**Background**

We supply motion units to machine builders, who fit them into assembly and packing machines. Many of them need to pick, place, feed or dispense small parts in a vertical plane, and today they put two axes together themselves. We want a ready-built, wall-mounted two-axis gantry, with one horizontal and one vertical axis and both motors included. The drives stay in the customer's cabinet.

**Goals**

- Payload 2 kg, at 15 m/s² on both axes.
- Working area at least 420 mm wide and 230 mm high.
- At least 0.5 m/s horizontally and 0.45 m/s vertically.
- The tool stays where it is when power fails, and the gantry knows its position at the next start without a homing run.
- An overrun at full speed into the end of travel does no damage.
- Works cost of at most €4,000, at 150 gantries a year.

**Constraints**

- Back face on a flat wall or beam, held by the customers' existing clamps. These grip a 4.6 mm high foot along both sides, with M4 screws in rows 102 mm apart.
- Tools bolt on with four M4 screws on 20 x 16 mm, with 7 mm centring rings at two opposite screws.
- Motors must interchange with those our customers stock: 40 mm pilot, four 4.5 mm holes on a 63 mm circle, shaft 9 x 20 mm.
- At most 1,000 mm along the wall and 170 mm out from it, connectors included. The moving vertical unit is at most 700 mm high. Total mass at most 12 kg.
- One cable to each motor, from drives on three-phase 400 V. Protective bonding to IEC 60204-1.
- Dry indoor use at 10 to 40 °C inside a guarded cell, two shifts a day. Dropped screws and chips of 1 mm and more must stay out of the guides.
- Greasing without opening the unit.

## Design

### What the axes must push

I estimate 2.9 kg for the vertical unit with its motor and 1.9 kg for the carriages and plates between the axes. Both figures are to be weighed.

- Horizontal axis (Y): (2 + 2.9 + 1.9) kg x 15 m/s² = 102 N.
- Vertical axis (Z), upward: (2 + 2.9) kg x (15 + 9.8) m/s² = 122 N.
- At the tool: 50 N vertically and 30 N sideways.

At full reach the tool face is 345.5 mm below the centre of the Z carriage, so the sideways load gives 30 N x 0.3455 m = 10.4 N·m. I take 15 N·m, to cover the unit's own inertia and a payload whose centre lies below the tool face.

### Layout: what hangs, what turns, what closes the slot

| Choice | Taken | Alternative | Why it loses |
|---|---|---|---|
| Vertical motion | The whole Z body moves and its carriage stays on Y | Fixed Z body, tool on its carriage | The body would always hang in the work area. Moving it costs 2.9 x 24.8 = 72 N, which the drive has |
| Drive | Ball screws | Toothed belt, 60 mm per turn | At rest, Z's 48 N would put 48 x 0.06 / 2π = 0.46 N·m on the shaft, so a far bigger brake or a gearbox |
| Y lead | 10 mm | 5 mm | 0.5 m/s would take 6,000 rpm, above the screw's whirling speed |
| Motor | In line with the screw | Folded back beside it | It saves length that we don't need, and adds pulleys and a belt to each axis's cost |
| Slot seal | 1 mm fabric belting | 0.1 mm steel band | Over a 4 mm radius steel sees about 206,000 x 0.1 / 8 = 2,600 MPa |

The two modules face each other, carriage to carriage. The customers' clamp rows lead to a 90 mm wide Y frame, with the screws 6 mm outside it. Z is lighter and 70 mm wide. From the wall the stack is 8 (packing), 40 (Y), 16 (plate), 12 (joining plate), 12.5 (plate) and 32 mm (Z), or 120.5 mm. The Z motor's connector is the outermost point, at 155.5 mm.

The Y motor's flange stands 6 mm behind the frame's back. Without packing it would meet a flat wall, and a beam would have to end before it. Two 8 mm bars, screwed to the frame under its rails, hold the flange 2 mm clear. Each bar has the frame's own 4.6 mm foot, so the customers' clamps stand on the wall as they do now.

### Torque, speed and the rest of the load path

| | Y | Z |
|---|---|---|
| Screw, diameter x lead | 12 x 10 mm | 8 x 5 mm |
| Speed | 0.57 m/s, 3,420 rpm | 0.50 m/s, 6,000 rpm |
| Motor torque at 15 m/s², estimated with the rotating parts | 0.45 N·m | 0.45 N·m |
| Thrust at 0.7 N·m rated, 90% efficiency | 400 N | 790 N |
| Torque limit and thrust | 2.5 N·m, 1,410 N | 1.4 N·m, 1,580 N |
| Fixed bearing | matched angular contact pair 708 | double-row ZKLN0619 |
| Static safety at peak thrust | 1.5 / (0.46 x 1.41) = 2.3 | 6.1 / 1.58 = 3.9 |

The longest Y span whirls at an estimated 5,300 rpm, so the screw runs at 65% of that. The Y nut sits at the carriage's far end, which shortens the span toward the floating bearing, where the screw is held least. On Z the longest such span is about 337 mm and whirls near 10,000 rpm. The Z nut sits toward the motor, so that the weight bears on a solid shoulder instead of a threaded ring.

Each module has two ball rails with two long runner blocks on each. On Z, 15 N·m over blocks 54 mm apart in two rows gives 15 / (2 x 0.054) = 139 N per block. On Y, 122 N acts 82 mm in front of the guides, which gives 122 x 0.082 / (2 x 0.055) = 91 N per block. Size 7 and size 9 blocks carry well over 1 kN.

### Nut and bearings in line, with nothing to adjust

A screw this thin soon wears a nut that is out of line, and aligning every unit by hand costs money. Two 3 mm dowels therefore place each end block on its frame. One enters a reamed hole and the other a 3.02 x 4 mm slot that points at the first, so their distance may vary. The dowel holes lie within 0.07 mm (Y) or 0.05 mm (Z) of true position from the reference rail's seat. The nut's seat lies within 0.02 mm from the edges that locate the runner blocks. Only one rail has a shoulder; the carriage aligns the other.

### A slot that stays shut while the carriage passes

Two ribs carry the load out of each module, through gaps 9 mm (Y) and 7 mm (Z) wide. A strip fills each gap with 0.3 mm free at either edge. Acetal guides press it down under the rib and lift it again behind. The far end has a slotted tail that runs through the end block to just below its outer face, so the strip is tensioned and clamped from outside.

### One motor, built twice

Both axes use the same motor, from its 42 x 48 mm frameless kit to its brake, so its pieces run at 300 a year. On Z, body and payload put 48 N x 0.005 m / 2π = 0.038 N·m on the shaft, and the brake holds 0.5 N·m, 13 times as much.

Without a brake the Y motor would be 22 mm shorter, but the carriage would coast when power fails. The brake holds it with 0.5 N·m x 2π / 0.01 m = 314 N. At full speed the 6.8 kg carry 1.1 J and the turning parts an estimated 1.6 J, so the closed brake should stop Y in 2.7 J / 314 N = 9 mm. Until it closes, Y covers 0.57 mm in each millisecond.

Z runs on too. At full speed its 4.9 kg carry 0.6 J and the turning parts an estimated 3.1 J. On the way down the closed brake has 0.5 N·m x 2π / 0.005 m - 48 N = 580 N to stop them, which should take 3.7 J / 580 N = 6 mm. Until it closes, Z covers 0.5 mm in each millisecond.

The earth terminal faces away from the wall on both motors. Underneath the Y motor it would be awkward to reach.

The encoder counts turns on a backup cell at the drive, and for about three hours on its own capacitor when unplugged. One 12-pole connector carries power, encoder and brake. Inside, the power and brake leads pass the board's flat edge and go through grommets in the rear shield. The joining plate has two M4 threads for a cable-chain bracket.

### Materials and processes at 150 a year

| Pieces | Material | Process | What it asks of the shape |
|---|---|---|---|
| Frames, packing bars, carriages, carriage plates, cover plates, motor housings | 6063-T6 | extruded, then milled or bored | one section along the length; seats, ends, holes, carriage ribs and earth bosses are cut from it |
| End blocks, coupling housings, shields, joining plate, clamps | 6061-T6 | milled | no tooling to pay off; fits on one axis are cut in one set-up where the piece allows |
| Rear cover | A356 | investment cast | a deep hollow that would be slow to mill |
| Cover strips | polyurethane-impregnated polyester belting | cut from sheet | flat, with a hole and a slot |
| Strip clamps | stainless steel 304 | laser cut | flat, 2.5 mm |
| Threaded rings, spacers | 11SMnPb30 | turned | round, with one cross slot in the rings |
| Motor shafts | C45 | turned, seats ground | steps that rise to the rotor collar |
| Strip guides | acetal | milled | rounded lands for the strip |
| Buffers | polyurethane | cut from cord | plain cylinders |

Rails, runner blocks, ball screws, bearings, couplings, motor kits, brake and connectors are bought.

### Building and servicing it

1. On Y, screw the packing bars to the frame's back. Screw down the reference rail and lay the second one loosely.
2. Lock the nut into the carriage, add the runner blocks, slide this onto the rails, and tighten the second rail behind it.
3. Fit the drive block with its strips, then the bearings, ring, spacer and locknut.
4. Slide in the cover, fit the far block, tension the strips and add the carriage plate.
5. Fit the coupling housing and plug in the finished motor.
6. Bolt the joining plate to Y, set Z on its centring rings and clamp it.

A motor comes off with four M4 screws, and the jaw coupling simply parts. Z must be propped up first, because its brake leaves with the motor. If the prop is forgotten, the unit drops on the fitter's hands, so before release the Z coupling housing must get a lock for the screw's hub, which has to be set before the flange screws can be reached. Until then a safe change of the Z motor is missed. Still to be worked out are how the lock grips the hub at whatever angle it stops, and how it bars the flange screws until it is set. Nipples at both ends of each carriage plate feed the nut and the runner blocks. A new strip needs both end blocks off, since its drive-end clamp is screwed on from inside.

### Check against the brief

| Target | Verdict |
|---|---|
| 2 kg at 15 m/s² | met by calculation: 0.45 of 0.7 N·m |
| 420 x 230 mm | met: 470 x 265 mm |
| 0.5 and 0.45 m/s | met: 0.57 and 0.50 m/s |
| Tool stays put without power | vertically met at rest: 13 times the load; horizontally met at rest: 314 N against 30 N at the tool. From full speed Y runs on by about 9 mm and Z by about 6 mm, each with the way it covers until its brake closes: to be tested, and the buyer must be asked how much run-on is allowed |
| Position kept | to be tested: the turn counter runs on a cell at the drive, or about 3 hours unplugged |
| Overrun | Y to be tested, Z missed by calculation: buffers should give 2.4 mm (Y) and 3.4 mm (Z), with 5.6 and 4.5 mm before anything on the carriage meets a strip clamp or its screws. But on Z they then push with 2 x 3.7 J / 3.4 mm = 2,180 N, and 3.1 / 3.7 of that, 1,820 N, goes through a screw limited to 1,580 N, even without the drive's push. Z needs softer buffers with more room, or a stronger screw |
| €4,000 | not costed: bought parts and machining must be priced before release; served by the shared motor pieces, in-line motors, extrusions and untooled milling; the second brake and the packing bars add to it |
| Clamps, tool and motor faces | met: 4.6 mm feet on a 90 mm wide frame; M4 on 20 x 16 mm with two 7 mm seats; 40 mm pilot, 4.5 mm holes on 63 mm, shaft 9 x 20 mm |
| Back on a flat wall or beam | met: the packing bars leave 8 - 6 = 2 mm behind the Y motor's flange. Customers' own motors fit there only up to 2 x 28 = 56 mm square; their flange size is still to be asked, and a larger one needs thicker packing |
| 1,000, 170 and 700 mm | met by the gantry itself: 900.5 mm with the brake on Y, 155.5 mm with the packing, and 632 mm; to be tested with the cables' plugs, which point past the motors' tails |
| 12 kg | to be tested: about 10.7 kg estimated, with 0.2 kg for the brake on Y and its longer housing and 0.65 kg for the packing bars and their screws |
| One cable per motor | met: 11 of the connector's 12 poles; the winding's insulation on 400 V drives is to be tested |
| Bonding, 10 to 40 °C, two shifts | to be tested: earth resistance, and running at both temperatures; the life of screws, bearings and guides is still to be worked out |
| 1 mm chips kept out | to be tested: 0.3 mm beside the strips, up to 0.7 mm above the strip guides' side walls |
| Greasing from outside | met, with a nozzle less than 8 mm across: the Z nipples' axes lie 4 mm above the frame's face |

The model still lacks the lock for the Z screw's hub, and the softer buffers or stronger screw that an overrun on Z calls for.

Two more weak spots remain:

- The strips are gap seals and the motor shafts have none, so liquids can get in.
- The Z drive must be set to 1.4 N·m, because the motor can exceed what its screw may take. This stays open, since the drive is the customer's: either the buyer agrees a way to secure that limit, or Z gets a screw for the full 2.5 N·m.

design.py (build123d, millimetres) builds the pieces and their assembly, and ends with product, the parts list, where each made piece names the folder of its shop programs. Its other words: bodies: what moves as one, the first standing still; joins: how the copies of a body hold; joints: a tree, each at 0 in the pose drawn; stops: copies that meet at the end of a range; couples: gears, screws, belts and cables; cables: drawn only; order: each copy with the way it comes from, and how far; show: about six seconds of the product at work; stands: false if it is held, hung or bolted down; mounted: what a wall, door or bench holds; bends: pressed aside as the other moves; carries: the load of its use; yearly: how many are made in a year; spec: the ratings, loads, sizes and flows of such a product; drives: what moves each axis; tools: tool points with their payload; unit: two parts of one bought reducer or screw; tolerances: datums, sizes and fits that matter, by piece. Part 1 of 3:

FILE: design.py
"""Two-axis wall-mounted ball screw gantry: a 90 mm module (Y) carries a 70 mm module (Z), carriage to carriage."""

import math
from collections import namedtuple
from types import SimpleNamespace

from build123d import *


# A module's own frame: X along the screw from the frame's drive end, Y across, Z from the screw toward the cover.
Y = SimpleNamespace(
    name="Y", number=1,
    length=631, width=90, base=-20, top=19, rib_top=20,
    near=80.5, travel=470, at=304,                      # carriage centre: at the first limit, its travel, as it stands
    foot=4.6, groove=3.4, groove_depth=3.5,
    gap_in=23, gap_out=32, cover=3,
    floor=-16, trough=17, seat=-10, wall=39, boss=(35, 11),   # inside of the frame
    corner=(38.5, 15), corner_screw=(4, 30),
    drive_block=26.5, drive_corner=20,
    far_block=28, far_pad=22, far_corner=21, notch=(34, 10.5),
    rail=(9, 6.5, 620), rail_pitch=20, rail_screw=(3, 8), rail_bore=(6, 3.5), rail_hole=3.5,   # size 9 miniature rail
    guide_class="H", dowel_zone=0.07,                   # accuracy of rails and blocks; position of the end blocks' dowels
    runner=(40, 20, 8), runner_at=49.5, runner_holes=(16, 15),
    runner_thread=3, wing_screw=(3, 8), deck_screw=(3, 14), deck_bore=7.5,
    keel=15.3, wing=(38, 5.3), channel=9, deck=15.3, rib=35, gallery_z=12,      # carriage
    screw=12, lead=10, journal=8, stub=6, tail=6, fine_pitch=1, nut=(24, 36),   # ball screw
    nut_end=1,                                          # nut toward the floating bearing, to shorten the span that is held least
    ring=(26, 18, 7), bearing_ring=(26, 18, 7), locknut=(14, 6.5), collar=12,
    fixed=(8, 22, 7, 12.5), fixed_count=2, fixed_at=3.5,
    fixed_name="angular contact ball bearing 708, of a matched pair, back to back, light preload",   # C0 1.5 kN against P0 0.65 kN at peak thrust
    floating=(6, 15, 5, 8.9), floating_name="696", clip=(5, 11),
    buffer=(10, 9), buffer_at=(17.5, 7),
    bridge=(-8.5, -12.5), bar_screw=8.5,                                        # heights at the strip clamps
    guide_r=4, guide_web=2,
    plate=(106, 90, 16), slots=(-33.5, -8.5, 8.5, 33.5), plate_foot=4.5, grease_z=4.5, nipple_y=0,
    plate_screw=(4, 16), plate_screw_x=20, plate_bore=(8.5, 7.5), plate_plug=5,
    bell=52, bell_side=35, bell_flange=10, bell_sole=(44, 38), bell_blend=3,
    pilot=28, bell_holes=(13, 13),
    housing=95, earth_way=(0, 1, 0),
)
Z = SimpleNamespace(
    name="Z", number=2,
    length=378, width=70, base=-16, top=15, rib_top=16,
    near=54.5, travel=265, at=193,
    foot=3.2, groove=3.2, groove_depth=3,
    gap_in=17, gap_out=24, cover=2.5,
    floor=-11.5, trough=12, seat=-8, wall=30, boss=(26, 8),                     # inside of the frame
    corner=(29, 11.5), corner_screw=(3, 25),
    drive_block=22, drive_corner=17,
    far_block=22, far_pad=16.5, far_corner=16, notch=(25.5, 8),
    rail=(7, 4.8, 370), rail_pitch=15, rail_screw=(2, 6), rail_bore=(4.2, 2.3), rail_hole=2.4,   # size 7 miniature rail
    guide_class="P", dowel_zone=0.05,                   # closer, since this nut comes up to the fixed bearing
    runner=(31, 17, 6.5), runner_at=27, runner_holes=(13, 12),
    runner_thread=2.5, wing_screw=(2, 6), deck_screw=(2, 12), deck_bore=5.5,
    keel=10.8, wing=(29, 3.8), channel=6.5, deck=12, rib=24, gallery_z=9,       # carriage
    screw=8, lead=5, journal=6, stub=5, tail=5, fine_pitch=0.75, nut=(16, 28),  # ball screw
    nut_end=-1,                                         # nut toward the motor: the weight bears on the solid shoulder
    ring=(18, 12.5, 7), bearing_ring=(22, 16, 5.5), locknut=(12, 5), collar=9.5,
    fixed=(6, 19, 12, 12), fixed_count=1, fixed_at=2.5,
    fixed_name="double-row 60 degree screw support ball bearing ZKLN0619-2Z",   # C0a 6.1 kN against 1.58 kN of peak thrust
    floating=(5, 11, 5, 6.9), floating_name="685", clip=(4, 9),
    buffer=(8, 8), buffer_at=(12.5, 7),
    bridge=(-6.5, -9.5), bar_screw=7.5,                                         # heights at the strip clamps
    guide_r=3.5, guide_web=1.5,
    plate=(98, 64, 12.5), slots=(-8.5, 8.5), plate_foot=3.5, grease_z=3,
    nipple_y=-15.5,                                     # toward the plugs, whose holes let a deburring tool reach the crossings
    plate_screw=(3, 12), plate_screw_x=20.5, plate_bore=(6, 6), plate_plug=3,
    bell=47, bell_side=30, bell_flange=7, bell_sole=(36, 30), bell_blend=2,
    pilot=26, bell_holes=(11, 11),
    housing=95, earth_way=(0, 1, 0),
)
MODULES = (Y, Z)

# Fits and edges
LEAD_IN = 0.5
SPIGOT_PLAY = 0.04
BEARING_TIGHT, PRESS_TIGHT = 0.005, 0.03                # k5 under the bearings, s6 under the brake hub
BALL_TRACK = 0.5                                        # depth of the raceway in a bearing's inner ring
BOND_PLAY = 0.05                                        # for the retaining compound on stator, rotor and magnet holder
RUN_GAP = 0.5                                           # beside the carriage ribs
NUT_ZONE = 0.02                                         # position of a ball nut's seat, from the runner seats and datum edges
PITCH = {2: 0.4, 2.5: 0.45, 3: 0.5, 4: 0.7, 5: 0.8, 12: 1, 18: 1, 22: 1, 26: 1}
CLEAR = {2: 2.4, 2.5: 2.9, 3: 3.4, 4: 4.5}
CAP_HEAD = {2: (3.8, 1.5), 2.5: (4.5, 2), 3: (5.5, 2.5), 4: (7, 3)}   # ISO 4762: head, key

# Frames, covers and strips
PIN_D, PIN_DEPTH, PIN_FIRST, PIN_PITCH, PIN_COUNT, PIN_SLOT = 5, 2.5, 12.5, 25, 5, 39   # in each frame's back
PACKING_W, PACKING_T, PACKING_SCREW, PACKING_BORE, PACKING_PITCH = 25, 8, (3, 10), (6, 3.4), 100   # behind the Y frame; the pitch keeps these screws between the rails' own
MARK_AT, MARK_W, MARK_DEPTH, SIDE_MARK = -14, 1, 0.5, 2
SHOULDER, PAD_RELIEF = 1, 0.5                           # at the rail seats
BLOCK_INSET, FAR_STEP, NOTCH_R = 0.5, 1.5, 3.5
TONGUE, TONGUE_T, TONGUE_SLOT, TONGUE_INSET = 3, 1.4, (1.5, 3.5), 0.15
COVER_PLAY = 0.2                                        # at each end, so that the end blocks can't bow the cover
STRIP_T, STRIP_SINK, STRIP_PLAY, STRIP_CLAMPED, RAMP = 1, 0.2, 0.3, 0.85, 45
TAKE_UP, STRIP_EYE, STRIP_SLOT = 2, 4, (3, 6)           # a strip's slotted tail, and its way through the far block
GUIDE_NOSE, GUIDE_CORNER, GUIDE_SCREW, GUIDE_GRIP, GUIDE_BORE = 2.5, 2.3, (2, 10), 6, 4.2
BAR_T, BAR_HEEL, BAR_SCREW = 2.5, -3, (2.5, 8)
DRAW_SCREW, DRAW_BORE = (2.5, 20), 5                    # through the far block into its strip clamp
BUFFER_SEAT, BUFFER_TIGHT = 4, 0.5
OVERTRAVEL = 2                                          # from each software limit to the buffers
DATUM_EDGE, RUNNER_CAP, RUNNER_WIPER = 2.5, 4, 1        # at the runner blocks
TOOL_HOLES, TOOL_THREAD = (10, 8), 7.5                  # tool face: four M4, two with centring seats

# Screw drive
RING_THREAD, RING_SLOT = 4, (3, 1.5)
RING_TAP, RING_CORE = 5.8, 7.5                          # depths in a drive block: the tap's lead lies past the ring's thread
TAIL_AT, TAIL_LENGTH, TAIL_BORE = 2, 8, 12              # floating journal in the far block
KEY_SCREW, PLUG_LENGTH, GALLERY_PLUG, GREASE_D = (3, 5), 4, (3, 3), 1.5
NUT_FEED, RUNNER_FEED, RUNNER_PORT, O_RING, O_RING_SEAT = 3, 2, (1.2, 3), (2, 1), (4, 0.8)   # grease ways
HUB_D, HUB_LENGTH, JAW_GAP, JAW_BORE, JAW_ANGLE = 20, 10, 10, 9, 50   # size 9 jaw coupling
HUB_SCREW, HUB_SCREW_AT, HUB_SEAT, HUB_SLIT = (3, 8), 6.8, 2.5, 1   # at 1.8 Nm the hub holds 4.4 Nm on a 6 mm stub
SPIDER_PLAY = 0.5                                       # end play, so that the coupling puts no thrust on the motor
BELL_BORE, BELL_SPIGOT, BELL_SCREW, BELL_GRIP, BELL_ACCESS = 23, 2, (3, 30), 6, 6
BELL_R, BELL_SOLE, BELL_STEP, SIGHT_D, SIGHT_AT = 1.5, 1.5, (36, 10), 5, 23
BELL_POCKET, BELL_POCKET_R, BELL_POCKET_AT = (12, 22, 4), 2, 24

# Plates between the carriages
SLOT_MOUTH, SLOT_LIP, SLOT_W, SLOT_DEPTH = 4.2, 2, 7.6, 6.5
PLATE_GROOVE, NIPPLE = (3.5, 3), 4
DOWEL, DOWEL_SEAT, DOWEL_ROOM = (3, 8), 5, 4            # ISO 2338; depth that it is pressed to, and depth in the piece that it locates
DOWEL_SLOT = (4, 3.02)                                  # takes the second dowel of a pair and points at the first, so that their distance is free
CENTRING, CENTRING_SEAT, CENTRING_AT = (7, 5, 3), 1.6, 20
JOIN_W, JOIN_H, JOIN_T, JOIN_EAR, JOIN_RISE = 85, 90, 12, 12, 6
JOIN_SCREW, JOIN_SCREW_X, JOIN_BORE, SLOT_NUT = (4, 12), 30, (7.5, 6), (12, 7.2, 4)
CHAIN_HOLES = 20                                        # M4 for the optional chain bracket
CLAMP_L, CLAMP_H, CLAMP_ROW, CLAMP_PITCH, CLAMP_SCREW, CLAMP_BORE = 39, 8, 38.5, 25, (3, 12), (6, 3.2)
CLAMP_NOSE, CLAMP_GAP = (2.5, 3), 0.3

# Motors: Z from the flange toward the tail, Y toward the connector
FLANGE, FLANGE_R, FLANGE_T = 52, 4, 5
MOTOR_PILOT, MOTOR_PCD, MOTOR_SCREW, SHAFT_END = (40, 2.5), 63, (4, 12), (9, 20)
BODY, BAND, FACE, FLANK = 25.5, 11, 15.5, 14            # half sizes of the casing, and its flanks' angle
TIE_AT, TIE_RIB = (21.5, 14.5), 3
FRONT_SCREW, FRONT_BORE, REAR_SCREW = (2.5, 8), (5, 2.8), (2.5, 12)
SHIELD_T, SHIELD_SPIGOT, COVER_SPIGOT = 3, 4, 2
FRONT_SPIGOT, FRONT_BEARING_AT = (40, 5.5), 2           # the housing keeps this bore up to the stator's shoulder
BORE_CLIP, SHAFT_CLIP, CLIP_T, CLIP_GROOVE = (23, 18), (13.2, 9.6), 1, 1.1   # DIN 472 22 and DIN 471 10
FRONT_BEARING, REAR_BEARING = (10, 22, 6, 13.8), (8, 22, 7, 12.5)   # 6900 and 608
WAVE_SPRING, SPRING_ROOM, SPRING_PRESS = (21.8, 15.8, 0.2), 0.8, 0.1   # behind the 608
REAR_SINK = 0.3                                         # the 608 floats clear of the brake's face
TOOTHED_WASHER = (5.5, 2.7, 0.4)                        # DIN 6798 A
STATOR_D, STATOR_BORE, STACK_AT, STACK = 42, 25, 18, 48
WINDING, WINDING_D, WINDING_BORE, COIL_W = 4.5, 36, 27, 8  # end turns, 3 mm or more from both shields
POTTING, POTTING_D, PEG, PEG_AT = 6, 39.5, (3, 4), 16   # epoxy round the end turns, with a peg that clocks the stator
ROTOR_D, ROTOR_BORE, COLLAR_D, BRAKE_SEAT, SHAFT_TAIL = 24, 12, 13.5, 10, (5, 4)
BRAKE_D, BRAKE_L, BRAKE_FLAT, BRAKE_PCD, BRAKE_SCREW = 38, 19, 13, 31, (2.5, 12)
BRAKE_HUB, BRAKE_HUB_PLAY = (13, 15, 8), 0.1            # across flats, across corners, length
HOLDER, MAGNET = (9, 8), (6, 3)
STANDOFF, STANDOFF_AT, BOARD_SCREW = 10, 14, (2.5, 5)
BOARD_D, BOARD_T, BOARD_FLAT, BOARD_HOLE = 36, 1.6, 12.5, 2.7
LINE_SOCKET, SENSOR_SOCKET, SOCKET_H = (0, 12), (-7, -7), 3   # on the encoder board
LEAD_R, LEAD_HOLE, LEAD_ANGLES = 16, 4.5, (245, 270, 295)       # sensor, power and brake leads
LEAD_BEAD, LEAD_BEND, BRAKE_TAG = (5.5, 1), 6, 8
STUD_AT, STUD_SCREW, LUG_T, LUG_REACH, LUG_H = (11.5, -9), (3, 8), 0.8, 4.6, 6   # inner earth point
COVER_BASE, COVER_CORE, COVER_H = 3, 41, 60
COVER_SIDE = ((BODY, 8), (24.8, 29), (22.5, 48), (17.5, 57))      # the band's outline, up to its crown
TERRACES = ((16, 19, 22.5, 45.5), (17, 13.5, 17.5, 51), (16.5, 12, 14.5, 56))   # half width, depth at the ends and the middle, height
COVER_ROOM = ((39, 38), (35, 42.5), (29, 48))
CROWN_ROOM = ((16.5, 52.5, 4), (15, 55, 2), (5, 57.2, 20))
PLUG_AT, PLUG_BASE, PLUG_D, PLUG_H, PLUG_AXIS, PLUG_NOSE = 26.5, (18, 6), 17, 25.5, 17.5, 14.5
SLEEVE, PLUG_THREAD = (14, 12, 10.5), (12, 7.5)         # the threaded spigot reaches through the cover's wall
PLUG_PAD, PLUG_POLES = (21, 2.5), ((8, 4.6, 1.2), (4, 1.3, 0.8))   # rings of contacts: number, radius, size
EARTH_AT, EARTH_BOSS, EARTH_CLAMP, EARTH_SCREW = 12, (8, 6), (8.5, 2.5), (3, 8)

for m in MODULES:
    m.track = (m.gap_in + m.gap_out) / 2                # rails, ribs and strips lie on this line
    m.datum = m.track - m.runner[1] / 2                 # the runner blocks' inner sides
    m.gallery = (m.runner_at - (m.runner[0] - RUNNER_CAP) / 2 + RUNNER_WIPER, m.gallery_z)   # over the inner return caps
    m.inlet = m.gap_in + RUN_GAP + O_RING_SEAT[0] / 2   # grease comes down the rib here, inboard of the gallery's plug
    m.stroke = (m.near - OVERTRAVEL - m.at, m.near + m.travel + OVERTRAVEL - m.at)   # from buffer to buffer
    m.ends = (m.buffer[1] - m.at - m.stroke[0], m.length - m.buffer[1] - m.at - m.stroke[1])   # of the carriage, from its centre
    m.nut_face = m.ends[m.nut_end > 0]
    m.nut_at = m.nut_face - m.nut_end * m.ring[2]
    m.strip_high = m.top - STRIP_SINK - STRIP_T         # underside of the strip in the gap
    m.strip_low = m.channel - RUN_GAP                   # its top under the rib
    m.ramp = (m.strip_high - m.strip_low + STRIP_T) / math.tan(math.radians(RAMP))
    m.nose = m.rib + GUIDE_NOSE
    m.crest = m.nose + m.ramp + (2 * m.guide_r + STRIP_T) * math.tan(math.radians(RAMP / 2))
    m.strip_tail = m.far_block - FAR_STEP - RUN_GAP     # ends just inside the far block's outer face
    m.ring_at = m.fixed_at + m.fixed_count * m.fixed[2]
    m.motor_at = m.drive_block + m.bell
    m.stub_end = m.motor_at - SHAFT_END[1] - JAW_GAP
    m.shield_at = FLANGE_T + m.housing
    m.cover_at = m.shield_at + SHIELD_T
    m.holder_at = m.cover_at + 1
    m.board_at = m.cover_at + COVER_SPIGOT + STANDOFF

PX, NX, PY, NY, PZ, NZ = (1, 0, 0), (-1, 0, 0), (0, 1, 0), (0, -1, 0), (0, 0, 1), (0, 0, -1)
UP = (Align.CENTER, Align.CENTER, Align.MIN)
DOWN = (Align.CENTER, Align.CENTER, Align.MAX)
SIDES = (1, -1)

# Holes of one size. kind: drill, flat (a counterbore), ream, tap (core: drilled depth), seat (a fit with a lead-in).
Holes = namedtuple("Holes", "name kind points way d depth core", defaults=(None,))


def four(a, b):
    return [(a, b), (-a, b), (-a, -b), (a, -b)]


def polar(r, angle):
    return r * math.cos(math.radians(angle)), r * math.sin(math.radians(angle))


def both_sides(half):
    """A closed outline from its right half."""
    return [*half, *[(-c[0], *c[1:]) for c in reversed(half)]]


def rounded_box(w, h, r):
    return [(x, y, r) for x, y in four(w / 2, h / 2)]


def outline(corners):
    """A face from corners (u, v), or (u, v, radius) where they are rounded."""
    with BuildSketch() as face:
        Polygon(*[c[:2] for c in corners], align=None)
        for r in sorted({c[2] for c in corners if len(c) > 2}):
            spots = [c[:2] for c in corners if c[2:] == (r,)]
            fillet([v for v in face.vertices() if any(math.dist((v.X, v.Y), s) < 1e-4 for s in spots)], r)
    return face.sketch


def stepped(start, steps, edge=0.3):
    """Corners (r, z) of a shaft from steps (diameter, end), with a lead-in on every step."""
    corners, z = [(0, start)], start
    for k, (d, end) in enumerate(steps):
        before, after = steps[k - 1][0] if k else 0, steps[k + 1][0] if k + 1 < len(steps) else 0
        corners += [(d / 2 - edge, z), (d / 2, z + edge)] if d - before > 3 * edge else [(d / 2, z)]
        corners += [(d / 2, end - edge), (d / 2 - edge, end)] if d - after > 3 * edge else [(d / 2, end)]
        z = end
    return [*corners, (0, z)]


def mouths(holes, sunk=0.0):
    """A place on each hole's axis, so far below its mouth, with Z pointing out of it."""
    return [Plane(Vector(p) + Vector(holes.way) * sunk, z_dir=-Vector(holes.way)).location for p in holes.points]


def pilot_hole(holes):
    """Diameter and depth of what the twist drill leaves."""
    if holes.kind == "tap":
        return holes.d - PITCH[holes.d], holes.core or holes.depth + 3 * PITCH[holes.d]
    return (holes.d - 0.2, holes.core or holes.depth + 1) if holes.kind == "ream" else (holes.d, holes.depth)


def drill(*sets):
    """Cuts these holes in the part that is being built."""
    for holes in sets:
        r, (core, deep) = holes.d / 2, pilot_hole(holes)
        wall = [(r + LEAD_IN, 0), (r, -LEAD_IN)] if holes.kind == "seat" else [(r, 0)]
        wall += [(r, -holes.depth)] + ([(core / 2, -holes.depth), (core / 2, -deep)] if deep > holes.depth else [])
        point = 0 if holes.kind in ("flat", "seat") or core > 12 else 0.3 * core
        tool = revolve(Plane.YZ * outline([(0, 0), *wall, (0, -deep - point)]), Axis.Z, mode=Mode.PRIVATE)
        with Locations(*mouths(holes)):
            add(tool, mode=Mode.SUBTRACT)


def dowel_slot(spot, angle=0):
    """Cuts the slot for a second dowel up from Z = 0, in the part that is being built."""
    with BuildSketch(mode=Mode.PRIVATE) as slot:
        with Locations(spot):
            SlotOverall(*DOWEL_SLOT, rotation=angle)
    extrude(slot.sketch, DOWEL_ROOM, mode=Mode.SUBTRACT)


def block(x, y, z, mode=Mode.ADD):
    """A box between two values on each axis, in the part that is being built."""
    with Locations(tuple(sum(span) / 2 for span in (x, y, z))):
        Box(*(abs(span[1] - span[0]) for span in (x, y, z)), mode=mode)


# ---------------------------------------------------------------- frames, end blocks, covers

def rail_stations(m):
    count = round(m.rail[2] / m.rail_pitch)
    return [(k - (count - 1) / 2) * m.rail_pitch for k in range(count)]


def frame_section(m, stock=0.0):
    """The channel, with a clamp groove in each side and a shoulder for the reference rail."""
    w, foot, mark, low = m.width / 2, m.base + m.foot, m.top - SIDE_MARK, m.seat - PAD_RELIEF
    side = [(w, m.base, 0.5), (w, foot), (w - m.groove_depth, foot, 0.5), (w - m.groove_depth, foot + m.groove, 0.5),
            (w, foot + m.groove), (w, mark - MARK_W / 2), (w - MARK_DEPTH, mark), (w, mark + MARK_W / 2), (w, m.top, 0.5),
            (m.gap_out, m.top), (m.gap_out, m.top - m.cover, 0.5), (m.boss[0], m.top - m.cover, 0.5), (*m.boss, 1),
            (m.wall, m.boss[1], 1), (m.wall, low, 1), (m.gap_out - PAD_RELIEF, low), (m.gap_out - PAD_RELIEF, m.seat + stock)]
    middle = [(m.gap_in + stock, m.seat + stock), (m.gap_in + stock, m.seat + SHOULDER), (m.trough, m.seat + SHOULDER, 0.5),
              (m.trough, m.floor, 3), (-m.trough, m.floor, 2), (-m.trough, low, 0.5), (-m.gap_in, low), (-m.gap_in, m.seat + stock)]
    back = [(MARK_AT - MARK_W / 2, m.base), (MARK_AT, m.base + MARK_DEPTH), (MARK_AT + MARK_W / 2, m.base)]
    return side + middle + both_sides(side)[len(side):] + back


def dowel_spots(m):
    """Two dowels under the rails put each end block's bearing seat on the line of the guides"""
    return [(s * m.track, -m.corner[1]) for s in SIDES]


def frame_holes(m):
    d, length = m.corner_screw
    thread = length - min(m.drive_corner, m.far_corner) + 1.5
    rails = [(m.length / 2 + x, s * m.track, m.seat) for s in SIDES for x in rail_stations(m)[::s]]
    return SimpleNamespace(
        rails=Holes("rail screws", "tap", rails, NZ, m.rail_screw[0], m.rail_screw[1] - m.rail[1] + m.rail_bore[1] + 1),
        pins=Holes("pin holes", "flat", [(PIN_FIRST + k * PIN_PITCH, 0, m.base) for k in range(PIN_COUNT)], PZ, PIN_D, PIN_DEPTH),
        dowels=[Holes("dowels", "ream", [(x, *p) for p in dowel_spots(m)], inward, DOWEL[0], DOWEL_SEAT, DOWEL_SEAT) for x, inward in ((0, PX), (m.length, NX))],
        drive=Holes("drive block screws", "tap", [(0, *p) for p in four(*m.corner)], PX, d, thread),
        far=Holes("far block screws", "tap", [(m.length, *p) for p in four(*m.corner)], NX, d, thread))


PACKING_ROW = [(Y.length / 2 + (k - 2.5) * PACKING_PITCH, Y.track) for k in range(6)]
PACKING_BACK = [(*p, Y.base - PACKING_T) for p in PACKING_ROW]
PACKING = SimpleNamespace(
    frame=Holes("packing screws", "tap", [(x, s * y, Y.base) for s in SIDES for x, y in PACKING_ROW], PZ, PACKING_SCREW[0],
                PACKING_SCREW[1] - PACKING_T + PACKING_BORE[1] + 0.5),
    screws=Holes("screws", "drill", PACKING_BACK, PZ, CLEAR[PACKING_SCREW[0]], PACKING_T),
    heads=Holes("counterbores", "flat", PACKING_BACK, PZ, *PACKING_BORE))


def make_packing_bar():
    """Keeps the Y motor's flange off the wall. It has the frame's foot, and the frame above it closes the same clamp groove."""
    w, back = Y.width / 2, Y.base - PACKING_T
    foot, root = back + Y.foot, w - Y.groove_depth
    with BuildPart() as part:
        extrude(Plane.YZ * outline([(w - PACKING_W, back), (w, back, 0.5), (w, foot), (root, foot, 0.5), (root, Y.base), (w - PACKING_W, Y.base)]), Y.length, dir=PX)
        drill(PACKING.screws, PACKING.heads)
    return part.part


def frame(m):
    holes = frame_holes(m)
    with BuildPart() as part:
        extrude(Plane.YZ * outline(frame_section(m)), m.length, dir=PX)
        with BuildSketch(Plane.XY.offset(m.base)):
            with Locations((m.length - PIN_FIRST - PIN_SLOT / 2, 0)):
                SlotCenterToCenter(PIN_SLOT, PIN_D)
        extrude(amount=PIN_DEPTH, mode=Mode.SUBTRACT)
        drill(holes.rails, holes.pins, holes.drive, holes.far, *holes.dowels)
        if m is Y:
            drill(PACKING.frame)
    return part.part


# An end block's own frame: Z outward from the face that meets the frame, X across, Y toward the cover.
def bar_points(m, z):
    return [(s * m.track, m.bar_screw, z) for s in SIDES]


def buffer_pockets(m):
    return Holes("buffer pockets", "seat", [(s * m.buffer_at[0], m.buffer_at[1], 0) for s in SIDES], PZ, m.buffer[0] - BUFFER_TIGHT, BUFFER_SEAT)


def block_dowel(m):
    return Holes("dowel", "ream", [(*dowel_spots(m)[0], 0)], PZ, DOWEL[0], DOWEL_ROOM)


def inner_face(m):
    """The slot for the cover's tongue, the buffers' pockets, and a hole and a slot for the frame's dowels"""
    with BuildSketch(mode=Mode.PRIVATE) as slot:
        with Locations((0, m.top - m.cover + TONGUE_T / 2)):
            SlotCenterToCenter(2 * (m.gap_in - TONGUE_INSET), TONGUE_SLOT[0])
    extrude(slot.sketch, TONGUE_SLOT[1], mode=Mode.SUBTRACT)
    drill(buffer_pockets(m), block_dowel(m))
    dowel_slot(dowel_spots(m)[1])


def corner_notches(m):
    x, y = m.width / 2 + NOTCH_R, m.top + NOTCH_R + BLOCK_INSET
    return [[(a * x, b * m.notch[1]), (a * m.notch[0], b * m.notch[1], NOTCH_R), (a * m.notch[0], b * y), (a * x, b * y)] for a, b in four(1, 1)]


def drive_block_holes(m):
    t = m.drive_block
    centre, corners, seat = [(0, 0, t)], [(*p, m.drive_corner) for p in four(*m.corner)], t - BELL_SPIGOT - RING_CORE
    return SimpleNamespace(
        passage=Holes("screw passage", "flat", centre, NZ, m.bearing_ring[1], t),
        bearing=Holes("bearing seat", "seat", [(0, 0, seat)], NZ, m.fixed[1], seat - m.fixed_at),
        ring=Holes("ring thread", "tap", [(0, 0, t - BELL_SPIGOT)], NZ, m.bearing_ring[0], RING_TAP, RING_CORE),
        pilot=Holes("pilot", "seat", centre, NZ, m.pilot, BELL_SPIGOT),
        screws=Holes("corner screws", "drill", corners, NZ, CLEAR[m.corner_screw[0]], m.drive_corner),
        bar=Holes("strip clamp screws", "tap", bar_points(m, 0), PZ, BAR_SCREW[0], BAR_SCREW[1] - BAR_T + 0.5),
        bell=Holes("housing screws", "tap", [(*p, t) for p in four(*m.bell_holes)], NZ, BELL_SCREW[0], BELL_GRIP + 1))


def drive_block(m):
    holes = drive_block_holes(m)
    with BuildPart() as part:
        Box(m.width - 2 * BLOCK_INSET, 2 * m.top, m.drive_block, align=UP)
        for notch in corner_notches(m):
            extrude(Plane.XY.offset(m.drive_corner) * outline(notch), m.drive_block, dir=PZ, mode=Mode.SUBTRACT)
        drill(holes.passage, holes.bearing, holes.ring, holes.pilot)
        drill(holes.screws, holes.bar, holes.bell)
        inner_face(m)
    return part.part


def far_block_holes(m):
    tool, face, grip = [(*p, m.far_block) for p in four(*TOOL_HOLES)], m.far_block - FAR_STEP, DRAW_SCREW[1] - BAR_T - STRIP_CLAMPED
    return SimpleNamespace(
        bearing=Holes("floating bearing seat", "seat", [(0, 0, 0)], PZ, m.floating[1], TAIL_BORE),
        screws=Holes("corner screws", "drill", [(*p, m.far_corner) for p in four(*m.corner)], NZ, CLEAR[m.corner_screw[0]], m.far_corner),
        draw=Holes("strip clamp screws", "drill", bar_points(m, 0), PZ, CLEAR[DRAW_SCREW[0]], grip + 0.5),
        heads=Holes("counterbores", "flat", bar_points(m, face), NZ, DRAW_BORE, face - grip),
        wells=Holes("wells for the strips' tails", "flat", [(s * m.track, 0, face) for s in SIDES], NZ, m.gap_out - m.gap_in, face - STRIP_SLOT[1]),
        tool=Holes("tool screws", "tap", tool, NZ, 4, TOOL_THREAD),
        centring=Holes("centring seats", "seat", tool[::2], NZ, CENTRING[0], CENTRING_SEAT))


def far_block(m):
    holes = far_block_holes(m)
    with BuildPart() as part:
        Box(m.width - 2 * BLOCK_INSET, 2 * m.top, m.far_block - FAR_STEP, align=UP)
        Box(2 * m.far_pad, 2 * m.top, m.far_block, align=UP)
        for notch in corner_notches(m):
            extrude(Plane.XY.offset(m.far_corner) * outline(notch), m.far_block, dir=PZ, mode=Mode.SUBTRACT)
        drill(holes.bearing, holes.screws, holes.draw, holes.heads, holes.wells)
        with BuildSketch():
            with GridLocations(2 * m.track, 0, 2, 1):
                SlotOverall(m.gap_out - m.gap_in + RUN_GAP, STRIP_SLOT[0])
        extrude(amount=STRIP_SLOT[1] + 0.5, mode=Mode.SUBTRACT)
        if m is Z:
            drill(holes.tool, holes.centring)
        inner_face(m)
    return part.part


def cover_plate(m):
    with BuildPart() as part:
        block((COVER_PLAY, m.length - COVER_PLAY), (-m.gap_in, m.gap_in), (0, m.cover))
        block((-TONGUE, m.length + TONGUE), (-m.gap_in, m.gap_in), (0, TONGUE_T))
    return part.part


def cover_strip(m):
    """Lies in the gap, dives under the carriage rib, and turns down behind a clamp at each end, whose screw passes through it.
    Its slotted tail runs on through the far block, where a hook draws it taut"""
    t, r, lean, eye = STRIP_T, m.guide_r, math.tan(math.radians(RAMP / 2)), CLEAR[BAR_SCREW[0]]

    def skin(rise):
        high, low, end, tail = m.strip_high + rise, m.strip_low - t + rise, t - rise, rise - t / 2
        over, under = r + rise, r + t - rise
        crest, nose = m.crest - over * lean, m.nose + under * lean
        return [(end, BAR_HEEL), (end, high, t + rise), (m.at - crest, high, over), (m.at - nose, low, under), (m.at + nose, low, under),
                (m.at + crest, high, over), (m.length - end, high, t + rise), (m.length - end, tail, 2 * t - rise), (m.length + m.strip_tail, tail)]

    with BuildPart() as part:
        extrude(Plane.XZ * outline(skin(0) + skin(t)[::-1]), (m.gap_out - m.gap_in) / 2 - STRIP_PLAY, both=True)
        drill(Holes("anchor", "flat", [(0, 0, m.bar_screw)], PX, eye, t))
        with BuildSketch(Plane.YZ.offset(m.length - t)):
            SlotCenterPoint((0, 0), (0, m.bar_screw + TAKE_UP), eye)
        extrude(amount=2 * t, both=True, mode=Mode.SUBTRACT)
        with BuildSketch():
            SlotCenterPoint((m.length, 0), (m.length + m.strip_tail - STRIP_EYE, 0), eye)
        extrude(amount=2 * t, both=True, mode=Mode.SUBTRACT)
    return part.part


def strip_clamp_outline(m):
    """Two jaws, bridged under the ball screw. Each bears on its strip alone, with the whole force of its screw, and holds it up in the gap."""
    inner, outer, tip, (top, bottom) = m.gap_in + RUN_GAP, m.gap_out - RUN_GAP, m.strip_high - STRIP_T / 2, m.bridge
    return both_sides([(m.screw / 2, bottom, 2), (inner, BAR_HEEL, 2), (outer, BAR_HEEL, 1), (outer, tip, 0.5), (inner, tip, 0.5),
                       (inner, BAR_HEEL + top - bottom, 1), (m.screw / 2, top, 2)])


def strip_clamp_holes(m, far):
    if far:
        return Holes("screws", "tap", bar_points(m, BAR_T), NZ, DRAW_SCREW[0], BAR_T + 1)
    return Holes("screws", "drill", bar_points(m, BAR_T), NZ, CLEAR[BAR_SCREW[0]], BAR_T + 1)


def strip_clamp(m, far):
    with BuildPart() as part:
        extrude(outline(strip_clamp_outline(m)), BAR_T, dir=PZ)
        drill(strip_clamp_holes(m, far))
    return part.part


def buffer(m):
    with BuildPart() as part:
        Cylinder(m.buffer[0] / 2, m.buffer[1] + BUFFER_SEAT, align=UP)
    return part.part


# ---------------------------------------------------------------- carriages and plates

def carriage_section(m, stock=0.0):
    """A keel round the screw, a wing and a datum edge for each row of runner blocks, and two ribs with the strips' channels under them."""
    inner, outer = m.gap_in + RUN_GAP, m.gap_out - RUN_GAP
    return both_sides([(m.keel, -m.keel, 7), (m.keel, -DATUM_EDGE), (m.datum + stock, -DATUM_EDGE), (m.datum + stock, -stock),
                       (m.wing[0], -stock), (*m.wing, 0.5), (m.gap_in, m.wing[1]),
                       (m.gap_in, m.channel), (outer, m.channel, 0.5), (outer, m.rib_top + stock), (inner, m.rib_top + stock), (inner, m.deck)])


def plug_thread(d, length):
    """Size and depth of a thread on whose run-out a headless plug comes tight when it is flush."""
    return d, length + 1.5 * PITCH[d]


def carriage_holes(m):
    stations = [s * m.runner_at + k * m.runner_holes[0] / 2 for s in SIDES for k in SIDES]
    outer, inner = (m.track + s * m.runner_holes[1] / 2 for s in SIDES)
    deck = [(x, s * inner, m.deck) for s in SIDES for x in stations[::s]]
    (gx, gz), rib, inward = m.gallery, m.gap_out - RUN_GAP, (-m.nut_end, 0, 0)
    return SimpleNamespace(
        ring=Holes("ring thread", "tap", [(m.nut_face, 0, 0)], inward, m.ring[0], m.ring[2] - 1.2, m.ring[2] + 0.5),
        nut=Holes("ball nut seat", "seat", [(m.nut_at - m.nut_end * 0.5, 0, 0)], inward, m.nut[0], m.nut[1] - 0.5),
        key=Holes("nut set screw", "tap", [(m.nut_at - m.nut_end * m.nut[1] / 2, 0, m.deck)], NZ, KEY_SCREW[0], KEY_SCREW[1] + 1),
        wing=Holes("outer runner screws", "drill", [(x, s * outer, m.wing[1]) for s in SIDES for x in stations[::s]], NZ, CLEAR[m.wing_screw[0]], m.wing[1]),
        deck=Holes("inner runner screws", "drill", deck, NZ, CLEAR[m.deck_screw[0]], m.deck),
        heads=Holes("runner counterbores", "flat", deck, NZ, m.deck_bore, m.deck - m.deck_screw[1] + m.wing_screw[1] - m.wing[1]),
        plate=Holes("plate screws", "tap", [(*p, m.rib_top) for p in four(m.plate_screw_x, m.track)], NZ, m.plate_screw[0],
                    m.rib_top - m.channel + 2 * PITCH[m.plate_screw[0]], m.rib_top - m.channel + 1.5),
        dowels=Holes("dowels", "ream", [(0, s * m.track, m.rib_top) for s in SIDES], NZ, DOWEL[0], DOWEL_SEAT),
        inlets=Holes("grease inlets", "drill", [(s * gx, -m.inlet, m.rib_top) for s in SIDES], NZ, GREASE_D, m.rib_top - gz),
        drops=Holes("grease to the runner blocks", "drill", [(*p, 0) for p in four(gx, inner)], PZ, RUNNER_FEED, gz),
        seals=Holes("O-ring seats", "flat", [(*p, 0) for p in four(gx, inner)], PZ, *O_RING_SEAT),
        feed=Holes("grease to the ball nut", "drill", [(m.nut_end * gx, 0, -m.keel)], PZ, NUT_FEED, m.keel + gz),
        galleries=[Holes("grease galleries", "tap", [(k * gx, s * rib, gz) for k in SIDES], (0, -s, 0), *plug_thread(*GALLERY_PLUG), rib + 0.5) for s in SIDES],
        guides=[Holes("strip guide screws", "tap", [(k * m.crest, s * m.gap_in, gz) for k in SIDES], (0, -s, 0), GUIDE_SCREW[0], GUIDE_SCREW[1] - GUIDE_GRIP + 1) for s in SIDES])


def guide_seat(m, end, side):
    x, y = m.near + 2, m.gap_out + 2
    return [(end * x, side * m.gap_in), (end * m.rib, side * m.gap_in, GUIDE_CORNER), (end * m.rib, side * y), (end * x, side * y)]


def carriage(m):
    holes = carriage_holes(m)
    with BuildPart() as part:
        with BuildSketch(Plane.YZ.offset(m.ends[0])):
            add(outline(carriage_section(m)))
            Circle(m.screw / 2 + 1, mode=Mode.SUBTRACT)
        extrude(amount=m.ends[1] - m.ends[0])
        for end, side in four(1, 1):                    # the ribs stop short, for the strip guides
            block((end * m.rib, end * m.near), (side * m.gap_in, side * m.gap_out), (m.deck, m.rib_top), Mode.SUBTRACT)
            extrude(Plane.XY.offset(m.channel - 1) * outline(guide_seat(m, end, side)), m.rib_top, dir=PZ, mode=Mode.SUBTRACT)
        drill(holes.ring, holes.nut, holes.key)
        drill(holes.wing, holes.deck, holes.heads, holes.plate, holes.dowels, *holes.guides)
        drill(holes.inlets, holes.drops, holes.seals, *holes.galleries)
        if m is Z:                                      # its gallery only grazes the nut's seat; the nut shuts the drill's way in
            drill(holes.feed)
    return part.part


def guide_lands(m):
    """The nose that holds the strip down and the crest that lifts it back into the gap, as (x, z)."""
    r, low = m.guide_r, m.strip_low
    return ([(m.rib, low), (m.nose + r, low, r), (m.nose + r, m.top), (m.rib, m.top)],
            [(m.crest - r, low), (m.crest + r, low), (m.crest + r, m.strip_high), (m.crest - r, m.strip_high, r)])


def guide_holes(m, hand=1):
    mouth, wide = [(hand * m.crest, m.gap_out + m.guide_web, m.gallery[1])], m.gap_out + m.guide_web - m.gap_in
    return SimpleNamespace(screw=Holes("screw", "drill", mouth, NY, CLEAR[GUIDE_SCREW[0]], wide),
                           head=Holes("counterbore", "flat", mouth, NY, GUIDE_BORE, wide - GUIDE_GRIP))


def strip_guide(m, hand):
    holes = guide_holes(m)
    with BuildPart() as part:
        for land in guide_lands(m):
            extrude(Plane.XZ.offset(-m.gap_in) * outline(land), m.gap_out - m.gap_in, dir=PY)
        span = (m.rib, m.crest + m.guide_r)
        block(span, (m.gap_out, m.gap_out + m.guide_web), (m.strip_low, m.deck))
        for edge in (m.gap_in, m.gap_out):              # clear of the cover and the frame's lip
            block(span, (edge - RUN_GAP, edge + RUN_GAP), (m.deck, m.top), Mode.SUBTRACT)
        block((m.rib, m.rib + GUIDE_CORNER), (m.gap_in, m.gap_in + GUIDE_CORNER), (m.strip_low, m.top), Mode.SUBTRACT)
        drill(holes.screw, holes.head)
        if hand < 0:
            mirror(about=Plane.YZ, mode=Mode.REPLACE)
    return part.part


def plate_section(m, stock=0.0):
    """T-slots in the face and a clamp groove in each side."""
    w, t = m.plate[1] / 2, m.plate[2]
    lip, root = t - m.plate_foot, w - PLATE_GROOVE[1]
    side = [(w, -stock), (w, lip - PLATE_GROOVE[0]), (root, lip - PLATE_GROOVE[0], 0.4), (root, lip, 0.4), (w, lip), (w, t + stock)]
    slot = both_sides([(SLOT_MOUTH / 2, t + stock), (SLOT_MOUTH / 2, t - SLOT_LIP), (SLOT_W / 2, t - SLOT_LIP), (SLOT_W / 2, t - SLOT_DEPTH, 0.5)])
    return side + [(y + c[0], *c[1:]) for y in reversed(m.slots) for c in slot] + both_sides(side)[len(side):]


def plate_holes(m):
    (length, width, t), gx = m.plate, m.gallery[0]
    screws = [(*p, t) for p in four(m.plate_screw_x, m.track)]
    return SimpleNamespace(
        screws=Holes("rib screws", "drill", screws, NZ, CLEAR[m.plate_screw[0]], t),
        heads=Holes("counterbores", "flat", screws, NZ, *m.plate_bore),
        centring=Holes("centring seats", "seat", [(s * CENTRING_AT, 0, t) for s in SIDES], NZ, CENTRING[0], CENTRING_SEAT),
        dowel=Holes("dowel", "ream", [(0, -m.track, 0)], PZ, DOWEL[0], DOWEL_ROOM),
        outlets=Holes("grease outlets", "drill", [(s * gx, -m.inlet, 0) for s in SIDES], PZ, GREASE_D, m.grease_z),
        seals=Holes("O-ring seats", "flat", [(s * gx, -m.inlet, 0) for s in SIDES], PZ, *O_RING_SEAT),
        gallery=Holes("grease galleries", "tap", [(s * gx, -width / 2, m.grease_z) for s in SIDES], PY, *plug_thread(m.plate_plug, PLUG_LENGTH), width / 2 + m.nipple_y + 1.5),
        nipples=[Holes("grease nipple", "tap", [(s * length / 2, m.nipple_y, m.grease_z)], (-s, 0, 0), NIPPLE, PLUG_LENGTH + 1.5, length / 2 - gx + 3) for s in SIDES])


def carriage_plate(m):
    holes = plate_holes(m)
    with BuildPart() as part:
        extrude(Plane.YZ * outline(plate_section(m)), m.plate[0] / 2, both=True)
        drill(holes.screws, holes.heads, holes.centring, holes.dowel)
        dowel_slot((0, m.track), 90)
        drill(holes.outlets, holes.seals, holes.gallery, *holes.nipples)
    return part.part


JOIN_OUTLINE = both_sides([(JOIN_W / 2, JOIN_RISE - JOIN_H / 2), (JOIN_W / 2, JOIN_RISE + JOIN_H / 2), (JOIN_W / 2 - JOIN_EAR, JOIN_RISE + JOIN_H / 2 + JOIN_EAR)])
JOIN_POINTS = [(*p, JOIN_T) for p in four(JOIN_SCREW_X, Y.slots[-1])]
JOIN = SimpleNamespace(
    screws=Holes("slot nut screws", "drill", JOIN_POINTS, NZ, CLEAR[JOIN_SCREW[0]], JOIN_T),
    heads=Holes("counterbores", "flat", JOIN_POINTS, NZ, *JOIN_BORE),
    clamps=Holes("clamp screws", "tap", [(s * CLAMP_ROW, JOIN_RISE + s * (k - 1.5) * CLAMP_PITCH, JOIN_T) for s in SIDES for k in range(4)], NZ, CLAMP_SCREW[0], 8.2),
    chain=Holes("chain bracket", "tap", [(s * CHAIN_HOLES, JOIN_RISE + (JOIN_H + JOIN_EAR) / 2, JOIN_T) for s in SIDES], NZ, 4, JOIN_T + 1.5),
    y_rings=Holes("centring seats for Y", "seat", [(s * CENTRING_AT, 0, 0) for s in SIDES], PZ, CENTRING[0], CENTRING_SEAT),
    z_rings=Holes("centring seats for Z", "seat", [(0, JOIN_RISE + s * CENTRING_AT, JOIN_T) for s in SIDES], NZ, CENTRING[0], CENTRING_SEAT))


def make_joining_plate():
    with BuildPart() as part:
        extrude(outline(JOIN_OUTLINE), JOIN_T, dir=PZ)
        drill(JOIN.screws, JOIN.heads, JOIN.clamps, JOIN.chain, JOIN.y_rings, JOIN.z_rings)
    return part.part


CLAMP_BACK, CLAMP_FACE, CLAMP_TIP = (x - CLAMP_ROW for x in (JOIN_W / 2, Z.plate[1] / 2 + CLAMP_GAP, Z.plate[1] / 2 - CLAMP_NOSE[0]))
CLAMP_HEEL = CLAMP_BACK - 1.5
CLAMP_POINTS = [(s * CLAMP_PITCH / 2, 0, CLAMP_H) for s in SIDES]
CLAMP = SimpleNamespace(screws=Holes("screws", "drill", CLAMP_POINTS, NZ, CLEAR[CLAMP_SCREW[0]], CLAMP_H),
                        heads=Holes("counterbores", "flat", CLAMP_POINTS, NZ, *CLAMP_BORE))


def make_plate_clamp():
    """Stands on its heel, so that its screws draw the nose down on the foot of the Z plate."""
    along = (-CLAMP_L / 2, CLAMP_L / 2)
    with BuildPart() as part:
        block(along, (CLAMP_FACE, CLAMP_BACK), (CLAMP_GAP, CLAMP_H))
        block(along, (CLAMP_HEEL, CLAMP_BACK), (0, CLAMP_GAP))
        block(along, (CLAMP_TIP, CLAMP_FACE), (Z.plate_foot, Z.plate_foot + CLAMP_NOSE[1]))
        drill(CLAMP.screws, CLAMP.heads)
    return part.part


def sleeve(outside, bore, length, edge=0.0):
    with BuildPart() as part:
        Cylinder(outside / 2, length, align=UP)
        if edge:
            chamfer(part.edges().filter_by(GeomType.CIRCLE), edge)
        Hole(bore / 2)
    return part.part


def make_centring_ring():
    return sleeve(CENTRING[0] - SPIGOT_PLAY / 2, *CENTRING[1:], edge=0.3)


# ---------------------------------------------------------------- screw drive

def ring_steps(size):
    outside, _, length = size
    return [(outside - 1.6, length - RING_THREAD), (outside, length)]


def threaded_ring(size):
    """Clamps the fixed bearings in the drive block, and the ball nut in the carriage."""
    with BuildPart() as part:
        revolve(Plane.XZ * outline(stepped(0, ring_steps(size), LEAD_IN)), Axis.Z)
        Hole(size[1] / 2)
        with Locations((0, 0, size[2])):
            Box(size[0] + 2, *RING_SLOT, align=DOWN, mode=Mode.SUBTRACT)
    return part.part


def spacer_sizes(m):
    return math.floor(m.fixed[3] * 2 - 0.5) / 2, m.journal + 0.1, m.drive_block - m.ring_at


def bearing_spacer(m):
    return sleeve(*spacer_sizes(m), edge=0.3)


MOTOR_POINTS = [polar(MOTOR_PCD / 2, 45 + 90 * k) for k in range(4)]
FLANGE_OUTLINE = rounded_box(FLANGE, FLANGE, FLANGE_R)


def bell_holes(m):
    centre, screws, side = [(0, 0, m.bell)], [(*p, m.bell) for p in four(*m.bell_holes)], 1 if m is Y else -1
    grip = BELL_SCREW[1] - BELL_GRIP
    return SimpleNamespace(
        bore=Holes("coupling room", "drill", centre, NZ, BELL_BORE, m.bell + BELL_SPIGOT),
        pilot=Holes("motor pilot", "seat", centre, NZ, MOTOR_PILOT[0], MOTOR_PILOT[1] + 0.5),
        motor=Holes("motor screws", "tap", [(*p, m.bell) for p in MOTOR_POINTS], NZ, MOTOR_SCREW[0], m.bell_flange + 1.5),
        heads=Holes("screw access", "flat", screws, NZ, BELL_ACCESS, m.bell - grip),
        screws=Holes("block screws", "drill", [(*p, 0) for p in four(*m.bell_holes)], PZ, CLEAR[BELL_SCREW[0]], grip + 0.5),
        sight=Holes("sight hole", "drill", [(0, side * m.bell_side / 2, m.bell - SIGHT_AT)], (0, -side, 0), SIGHT_D, m.bell_side / 4))


def coupling_housing(m):
    holes = bell_holes(m)
    with BuildPart() as part:
        side, high = m.bell_side / 2, BELL_SOLE + m.bell_blend
        extrude(outline(rounded_box(*m.bell_sole, BELL_R)), high, dir=PZ)
        for s in SIDES:                                 # the sole blends into two sides of the body
            cove = [(s * side, m.bell), (s * side, BELL_SOLE, m.bell_blend), (s * FLANGE, BELL_SOLE), (s * FLANGE, m.bell)]
            extrude(Plane.XZ * outline(cove), FLANGE, both=True, mode=Mode.SUBTRACT)
            block((-FLANGE, FLANGE), (s * side, s * FLANGE), (BELL_SOLE, high), Mode.SUBTRACT)
        Cylinder((m.pilot - SPIGOT_PLAY) / 2, BELL_SPIGOT - 0.2, align=DOWN)
        chamfer(part.edges().sort_by(Axis.Z)[0], 0.3)
        extrude(outline(rounded_box(m.bell_side, m.bell_side, BELL_R)), m.bell, dir=PZ)
        flange = Plane.XY.offset(m.bell - m.bell_flange)
        extrude(flange * outline(FLANGE_OUTLINE), m.bell_flange, dir=PZ)
        if m is Y:
            with BuildSketch(*[Plane((s * m.bell_side / 2, 0, BELL_POCKET_AT), x_dir=PY, z_dir=(s, 0, 0)) for s in SIDES]):
                RectangleRounded(*BELL_POCKET[:2], BELL_POCKET_R)
            extrude(amount=-BELL_POCKET[2], mode=Mode.SUBTRACT)
        else:
            extrude(flange * outline(rounded_box(BELL_STEP[0], BELL_STEP[0], BELL_R)), BELL_STEP[1], dir=NZ)
        drill(holes.bore, holes.pilot, holes.motor, holes.heads, holes.screws, holes.sight)
    return part.part


# ---------------------------------------------------------------- motors

def flank(y):
    """Half width of the casing's core at this distance from its middle."""
    return FACE + (BODY - y) * math.tan(math.radians(FLANK))


def casing_outline():
    """A band on each side, a rib for each tie screw, and corners kept free for the flange screws."""
    x, y = (v + TIE_RIB for v in TIE_AT)
    quarter = [(BODY, BAND - 1), (x, BAND + 1, 2.5), (x, y, TIE_RIB), (flank(y), y, 2.5), (FACE, BODY, 1)]
    return both_sides([(c[0], -c[1], *c[2:]) for c in reversed(quarter)] + quarter)


def tie_points(z):
    return [(*p, z) for p in four(*TIE_AT)]


def housing_holes(m):
    out = Vector(m.earth_way)
    boss = tuple(out * (BODY + EARTH_BOSS[1]) + Vector(0, 0, EARTH_AT - FLANGE_T))
    return SimpleNamespace(
        bore=Holes("stator seat", "seat", [(0, 0, m.housing)], NZ, STATOR_D, m.shield_at - STACK_AT),
        mouth=Holes("front shield seat", "seat", [(0, 0, 0)], PZ, FRONT_SPIGOT[0], m.housing),
        front=Holes("front shield screws", "tap", tie_points(0), PZ, FRONT_SCREW[0], 7),
        rear=Holes("rear cover screws", "tap", tie_points(m.housing), NZ, REAR_SCREW[0], 7),
        earth=Holes("earth terminal", "tap", [boss], tuple(-out), EARTH_SCREW[0], 6.5))   # blind, with 2.7 of wall behind it


def motor_housing(m):
    holes = housing_holes(m)
    with BuildPart() as part:
        extrude(outline(casing_outline()), m.housing, dir=PZ)
        with Locations(*mouths(holes.earth)):
            Cylinder(EARTH_BOSS[0] / 2, EARTH_BOSS[1], align=DOWN)
        drill(holes.bore, holes.mouth, holes.front, holes.rear, holes.earth)
    return part.part


FRONT_INSIDE = FLANGE_T + FRONT_SPIGOT[1]
COLLAR_AT = FRONT_BEARING_AT + FRONT_BEARING[2]
FRONT = SimpleNamespace(
    bearing=Holes("bearing seat", "seat", [(0, 0, FRONT_INSIDE)], NZ, FRONT_BEARING[1], FRONT_INSIDE - FRONT_BEARING_AT),
    shaft=Holes("shaft passage", "flat", [(0, 0, FRONT_INSIDE)], NZ, FRONT_BEARING[1] - 4, FRONT_INSIDE + MOTOR_PILOT[1]),
    peg=Holes("stator peg", "drill", [(0, PEG_AT, FRONT_INSIDE)], NZ, PEG[0] + 0.3, PEG[1]),
    mount=Holes("flange screws", "drill", [(*p, FLANGE_T) for p in MOTOR_POINTS], NZ, CLEAR[MOTOR_SCREW[0]], FLANGE_T),
    ties=Holes("housing screws", "drill", tie_points(FLANGE_T), NZ, CLEAR[FRONT_SCREW[0]], FLANGE_T),
    heads=Holes("counterbores", "flat", tie_points(0), PZ, *FRONT_BORE))


def make_front_shield():
    with BuildPart() as part:
        Cylinder((MOTOR_PILOT[0] - SPIGOT_PLAY) / 2, MOTOR_PILOT[1], align=DOWN)
        Cylinder((FRONT_SPIGOT[0] - SPIGOT_PLAY) / 2, FRONT_INSIDE, align=UP)
        rims = part.edges().filter_by(GeomType.CIRCLE).sort_by(Axis.Z)
        chamfer([rims[0], rims[-1]], LEAD_IN)
        extrude(outline(FLANGE_OUTLINE), FLANGE_T, dir=PZ)
        drill(FRONT.bearing, FRONT.shaft, FRONT.peg, FRONT.mount, FRONT.ties, FRONT.heads)
        with Locations((0, 0, COLLAR_AT)):
            Cylinder(BORE_CLIP[0] / 2, CLIP_GROOVE, align=UP, mode=Mode.SUBTRACT)
    return part.part


REAR_OUTSIDE = SHIELD_T + COVER_SPIGOT
REAR_THICK = SHIELD_SPIGOT + REAR_OUTSIDE
BRAKE_POINTS = [polar(BRAKE_PCD / 2, 45 + 180 * k) for k in range(2)]
LEAD_POINTS = [(*polar(LEAD_R, a), -SHIELD_SPIGOT) for a in LEAD_ANGLES]

REAR = SimpleNamespace(
    bearing=Holes("bearing seat", "seat", [(0, 0, -SHIELD_SPIGOT)], PZ, REAR_BEARING[1], REAR_SINK + REAR_BEARING[2] + SPRING_ROOM),
    shaft=Holes("shaft passage", "flat", [(0, 0, -SHIELD_SPIGOT)], PZ, REAR_BEARING[1] - 4, REAR_THICK),
    ties=Holes("cover screws", "drill", tie_points(0), PZ, CLEAR[REAR_SCREW[0]], SHIELD_T),
    leads=Holes("cable ways", "drill", LEAD_POINTS, PZ, LEAD_HOLE, REAR_THICK),
    beads=Holes("grommet seats", "flat", LEAD_POINTS, PZ, *LEAD_BEAD),
    brake=Holes("brake screws", "drill", [(*p, REAR_OUTSIDE) for p in BRAKE_POINTS], NZ, CLEAR[BRAKE_SCREW[0]], REAR_THICK),
    stud=Holes("earth screw", "tap", [(*STUD_AT, REAR_OUTSIDE)], NZ, STUD_SCREW[0], REAR_THICK + 1),
    standoffs=Holes("standoffs", "tap", [(s * STANDOFF_AT, 0, REAR_OUTSIDE) for s in SIDES], NZ, BOARD_SCREW[0], 5.5))


def make_rear_shield():
    with BuildPart() as part:
        Cylinder((STATOR_D - SPIGOT_PLAY) / 2, SHIELD_SPIGOT, align=DOWN)
        Cylinder((COVER.pilot.d - SPIGOT_PLAY) / 2, REAR_OUTSIDE, align=UP)
        rims = part.edges().filter_by(GeomType.CIRCLE).sort_by(Axis.Z)
        chamfer([rims[0], rims[-1]], LEAD_IN)
        extrude(outline(casing_outline()), SHIELD_T, dir=PZ)
        drill(REAR.bearing, REAR.shaft, REAR.ties, REAR.leads, REAR.beads, REAR.brake, REAR.stud, REAR.standoffs)
    return part.part


COVER = SimpleNamespace(
    pilot=Holes("shield pilot", "seat", [(0, 0, 0)], PZ, COVER_ROOM[0][0] + 1, COVER_SPIGOT + 0.5),
    ties=Holes("cover screws", "drill", tie_points(0), PZ, CLEAR[REAR_SCREW[0]], COVER_BASE),
    plug=Holes("connector", "tap", [(0, BODY, PLUG_AT)], NY, PLUG_THREAD[0], 9))


def rear_cover_casting(stock=0.0):
    """A crowned band over a core that steps up to it in terraces."""
    start, waist, shoulder, corner = COVER_SIDE
    with BuildPart() as part:
        with BuildSketch(Plane.XZ) as band:
            with BuildLine():
                Polyline((0, 0), (BODY, 0), start)
                ThreePointArc(start, waist, shoulder)
                Line(shoulder, corner)
                mirror(about=Plane.YZ)
                ThreePointArc(corner, (0, COVER_H), (-corner[0], corner[1]))
            make_face()
            fillet(band.vertices().filter_by_position(Axis.Y, shoulder[1] - 1, shoulder[1] + 1), 10)
            fillet(band.vertices().filter_by_position(Axis.Y, corner[1] - 1, corner[1] + 1), 3)
        extrude(amount=BAND, both=True)
        fillet([e for f in part.faces().filter_by(Axis.Y) for e in f.edges() if e.center().Z > 1], 1)
        extrude(Plane.XY.offset(-stock) * outline(casing_outline()), COVER_BASE + stock, dir=PZ)
        extrude(outline(both_sides([(FACE, -BODY, 1), (flank(0), 0), (FACE, BODY, 1)])), COVER_CORE, dir=PZ)
        for half, ends, middle, height in TERRACES:
            with BuildPart() as terrace:
                with BuildSketch() as plan:
                    with BuildLine():
                        ThreePointArc((half, ends), (0, middle), (-half, ends))
                        ThreePointArc((half, -ends), (0, -middle), (-half, -ends))
                        Line((half, ends), (half, -ends))
                        Line((-half, ends), (-half, -ends))
                    make_face()
                    fillet(plan.vertices(), 2)
                extrude(amount=height)
                fillet(terrace.edges().group_by(Axis.Z)[-1], 1.5)
        for d, height in COVER_ROOM:
            revolve(Plane.XZ * outline([(0, -stock), (d / 2, -stock), (d / 2, height, 2), (0, height)]), Axis.Z, mode=Mode.SUBTRACT)
        extrude(Plane.XZ * outline(both_sides([(CROWN_ROOM[0][0], -stock), *CROWN_ROOM])), BAND - 2.5, both=True, mode=Mode.SUBTRACT)
    return part.part


def make_rear_cover():
    with BuildPart() as part:
        add(rear_cover_casting())
        drill(COVER.pilot, COVER.ties, COVER.plug)
    return part.part


def shaft_steps(m):
    return [(SHAFT_END[0], 0), (FRONT_BEARING[0] + BEARING_TIGHT, COLLAR_AT), (COLLAR_D, STACK_AT),
            (ROTOR_BORE - BOND_PLAY, max(STACK_AT + STACK + 1, m.shield_at - SHIELD_SPIGOT - BRAKE_L)),
            (BRAKE_SEAT + PRESS_TIGHT, m.shield_at - SHIELD_SPIGOT + REAR_SINK), (REAR_BEARING[0] + BEARING_TIGHT, m.holder_at),
            (SHAFT_TAIL[0] - BOND_PLAY, m.holder_at + SHAFT_TAIL[1])]


def motor_shaft(m):
    with BuildPart() as part:
        revolve(Plane.XZ * outline(stepped(-SHAFT_END[1], shaft_steps(m))), Axis.Z)
        with Locations((0, 0, FRONT_BEARING_AT - CLIP_GROOVE)):
            add(sleeve(*SHAFT_CLIP, CLIP_GROOVE), mode=Mode.SUBTRACT)
    return part.part


MAGNET_POCKET = Holes("magnet pocket", "flat", [(0, 0, HOLDER[1])], NZ, MAGNET[0] + 0.1, MAGNET[1])


def make_magnet_holder():
    with BuildPart() as part:
        add(sleeve(HOLDER[0], SHAFT_TAIL[0], HOLDER[1], edge=0.3))
        drill(MAGNET_POCKET)
    return part.part


def make_encoder_board():
    with BuildPart() as part:
        Cylinder(BOARD_D / 2, BOARD_T, align=UP)
        split(bisect_by=Plane.XZ.offset(BOARD_FLAT), keep=Keep.BOTTOM)   # the leads pass this flat
        with GridLocations(2 * STANDOFF_AT, 0, 2, 1):
            Hole(BOARD_HOLE / 2)
    return part.part


# ---------------------------------------------------------------- the pieces that come in two sizes

def make_y_frame(): return frame(Y)
def make_z_frame(): return frame(Z)
def make_y_drive_block(): return drive_block(Y)
def make_z_drive_block(): return drive_block(Z)
def make_y_far_block(): return far_block(Y)
def make_z_far_block(): return far_block(Z)
def make_y_cover_plate(): return cover_plate(Y)
def make_z_cover_plate(): return cover_plate(Z)
def make_y_cover_strip(): return cover_strip(Y)
def make_z_cover_strip(): return cover_strip(Z)
def make_y_strip_clamp(): return strip_clamp(Y, far=False)
def make_z_strip_clamp(): return strip_clamp(Z, far=False)
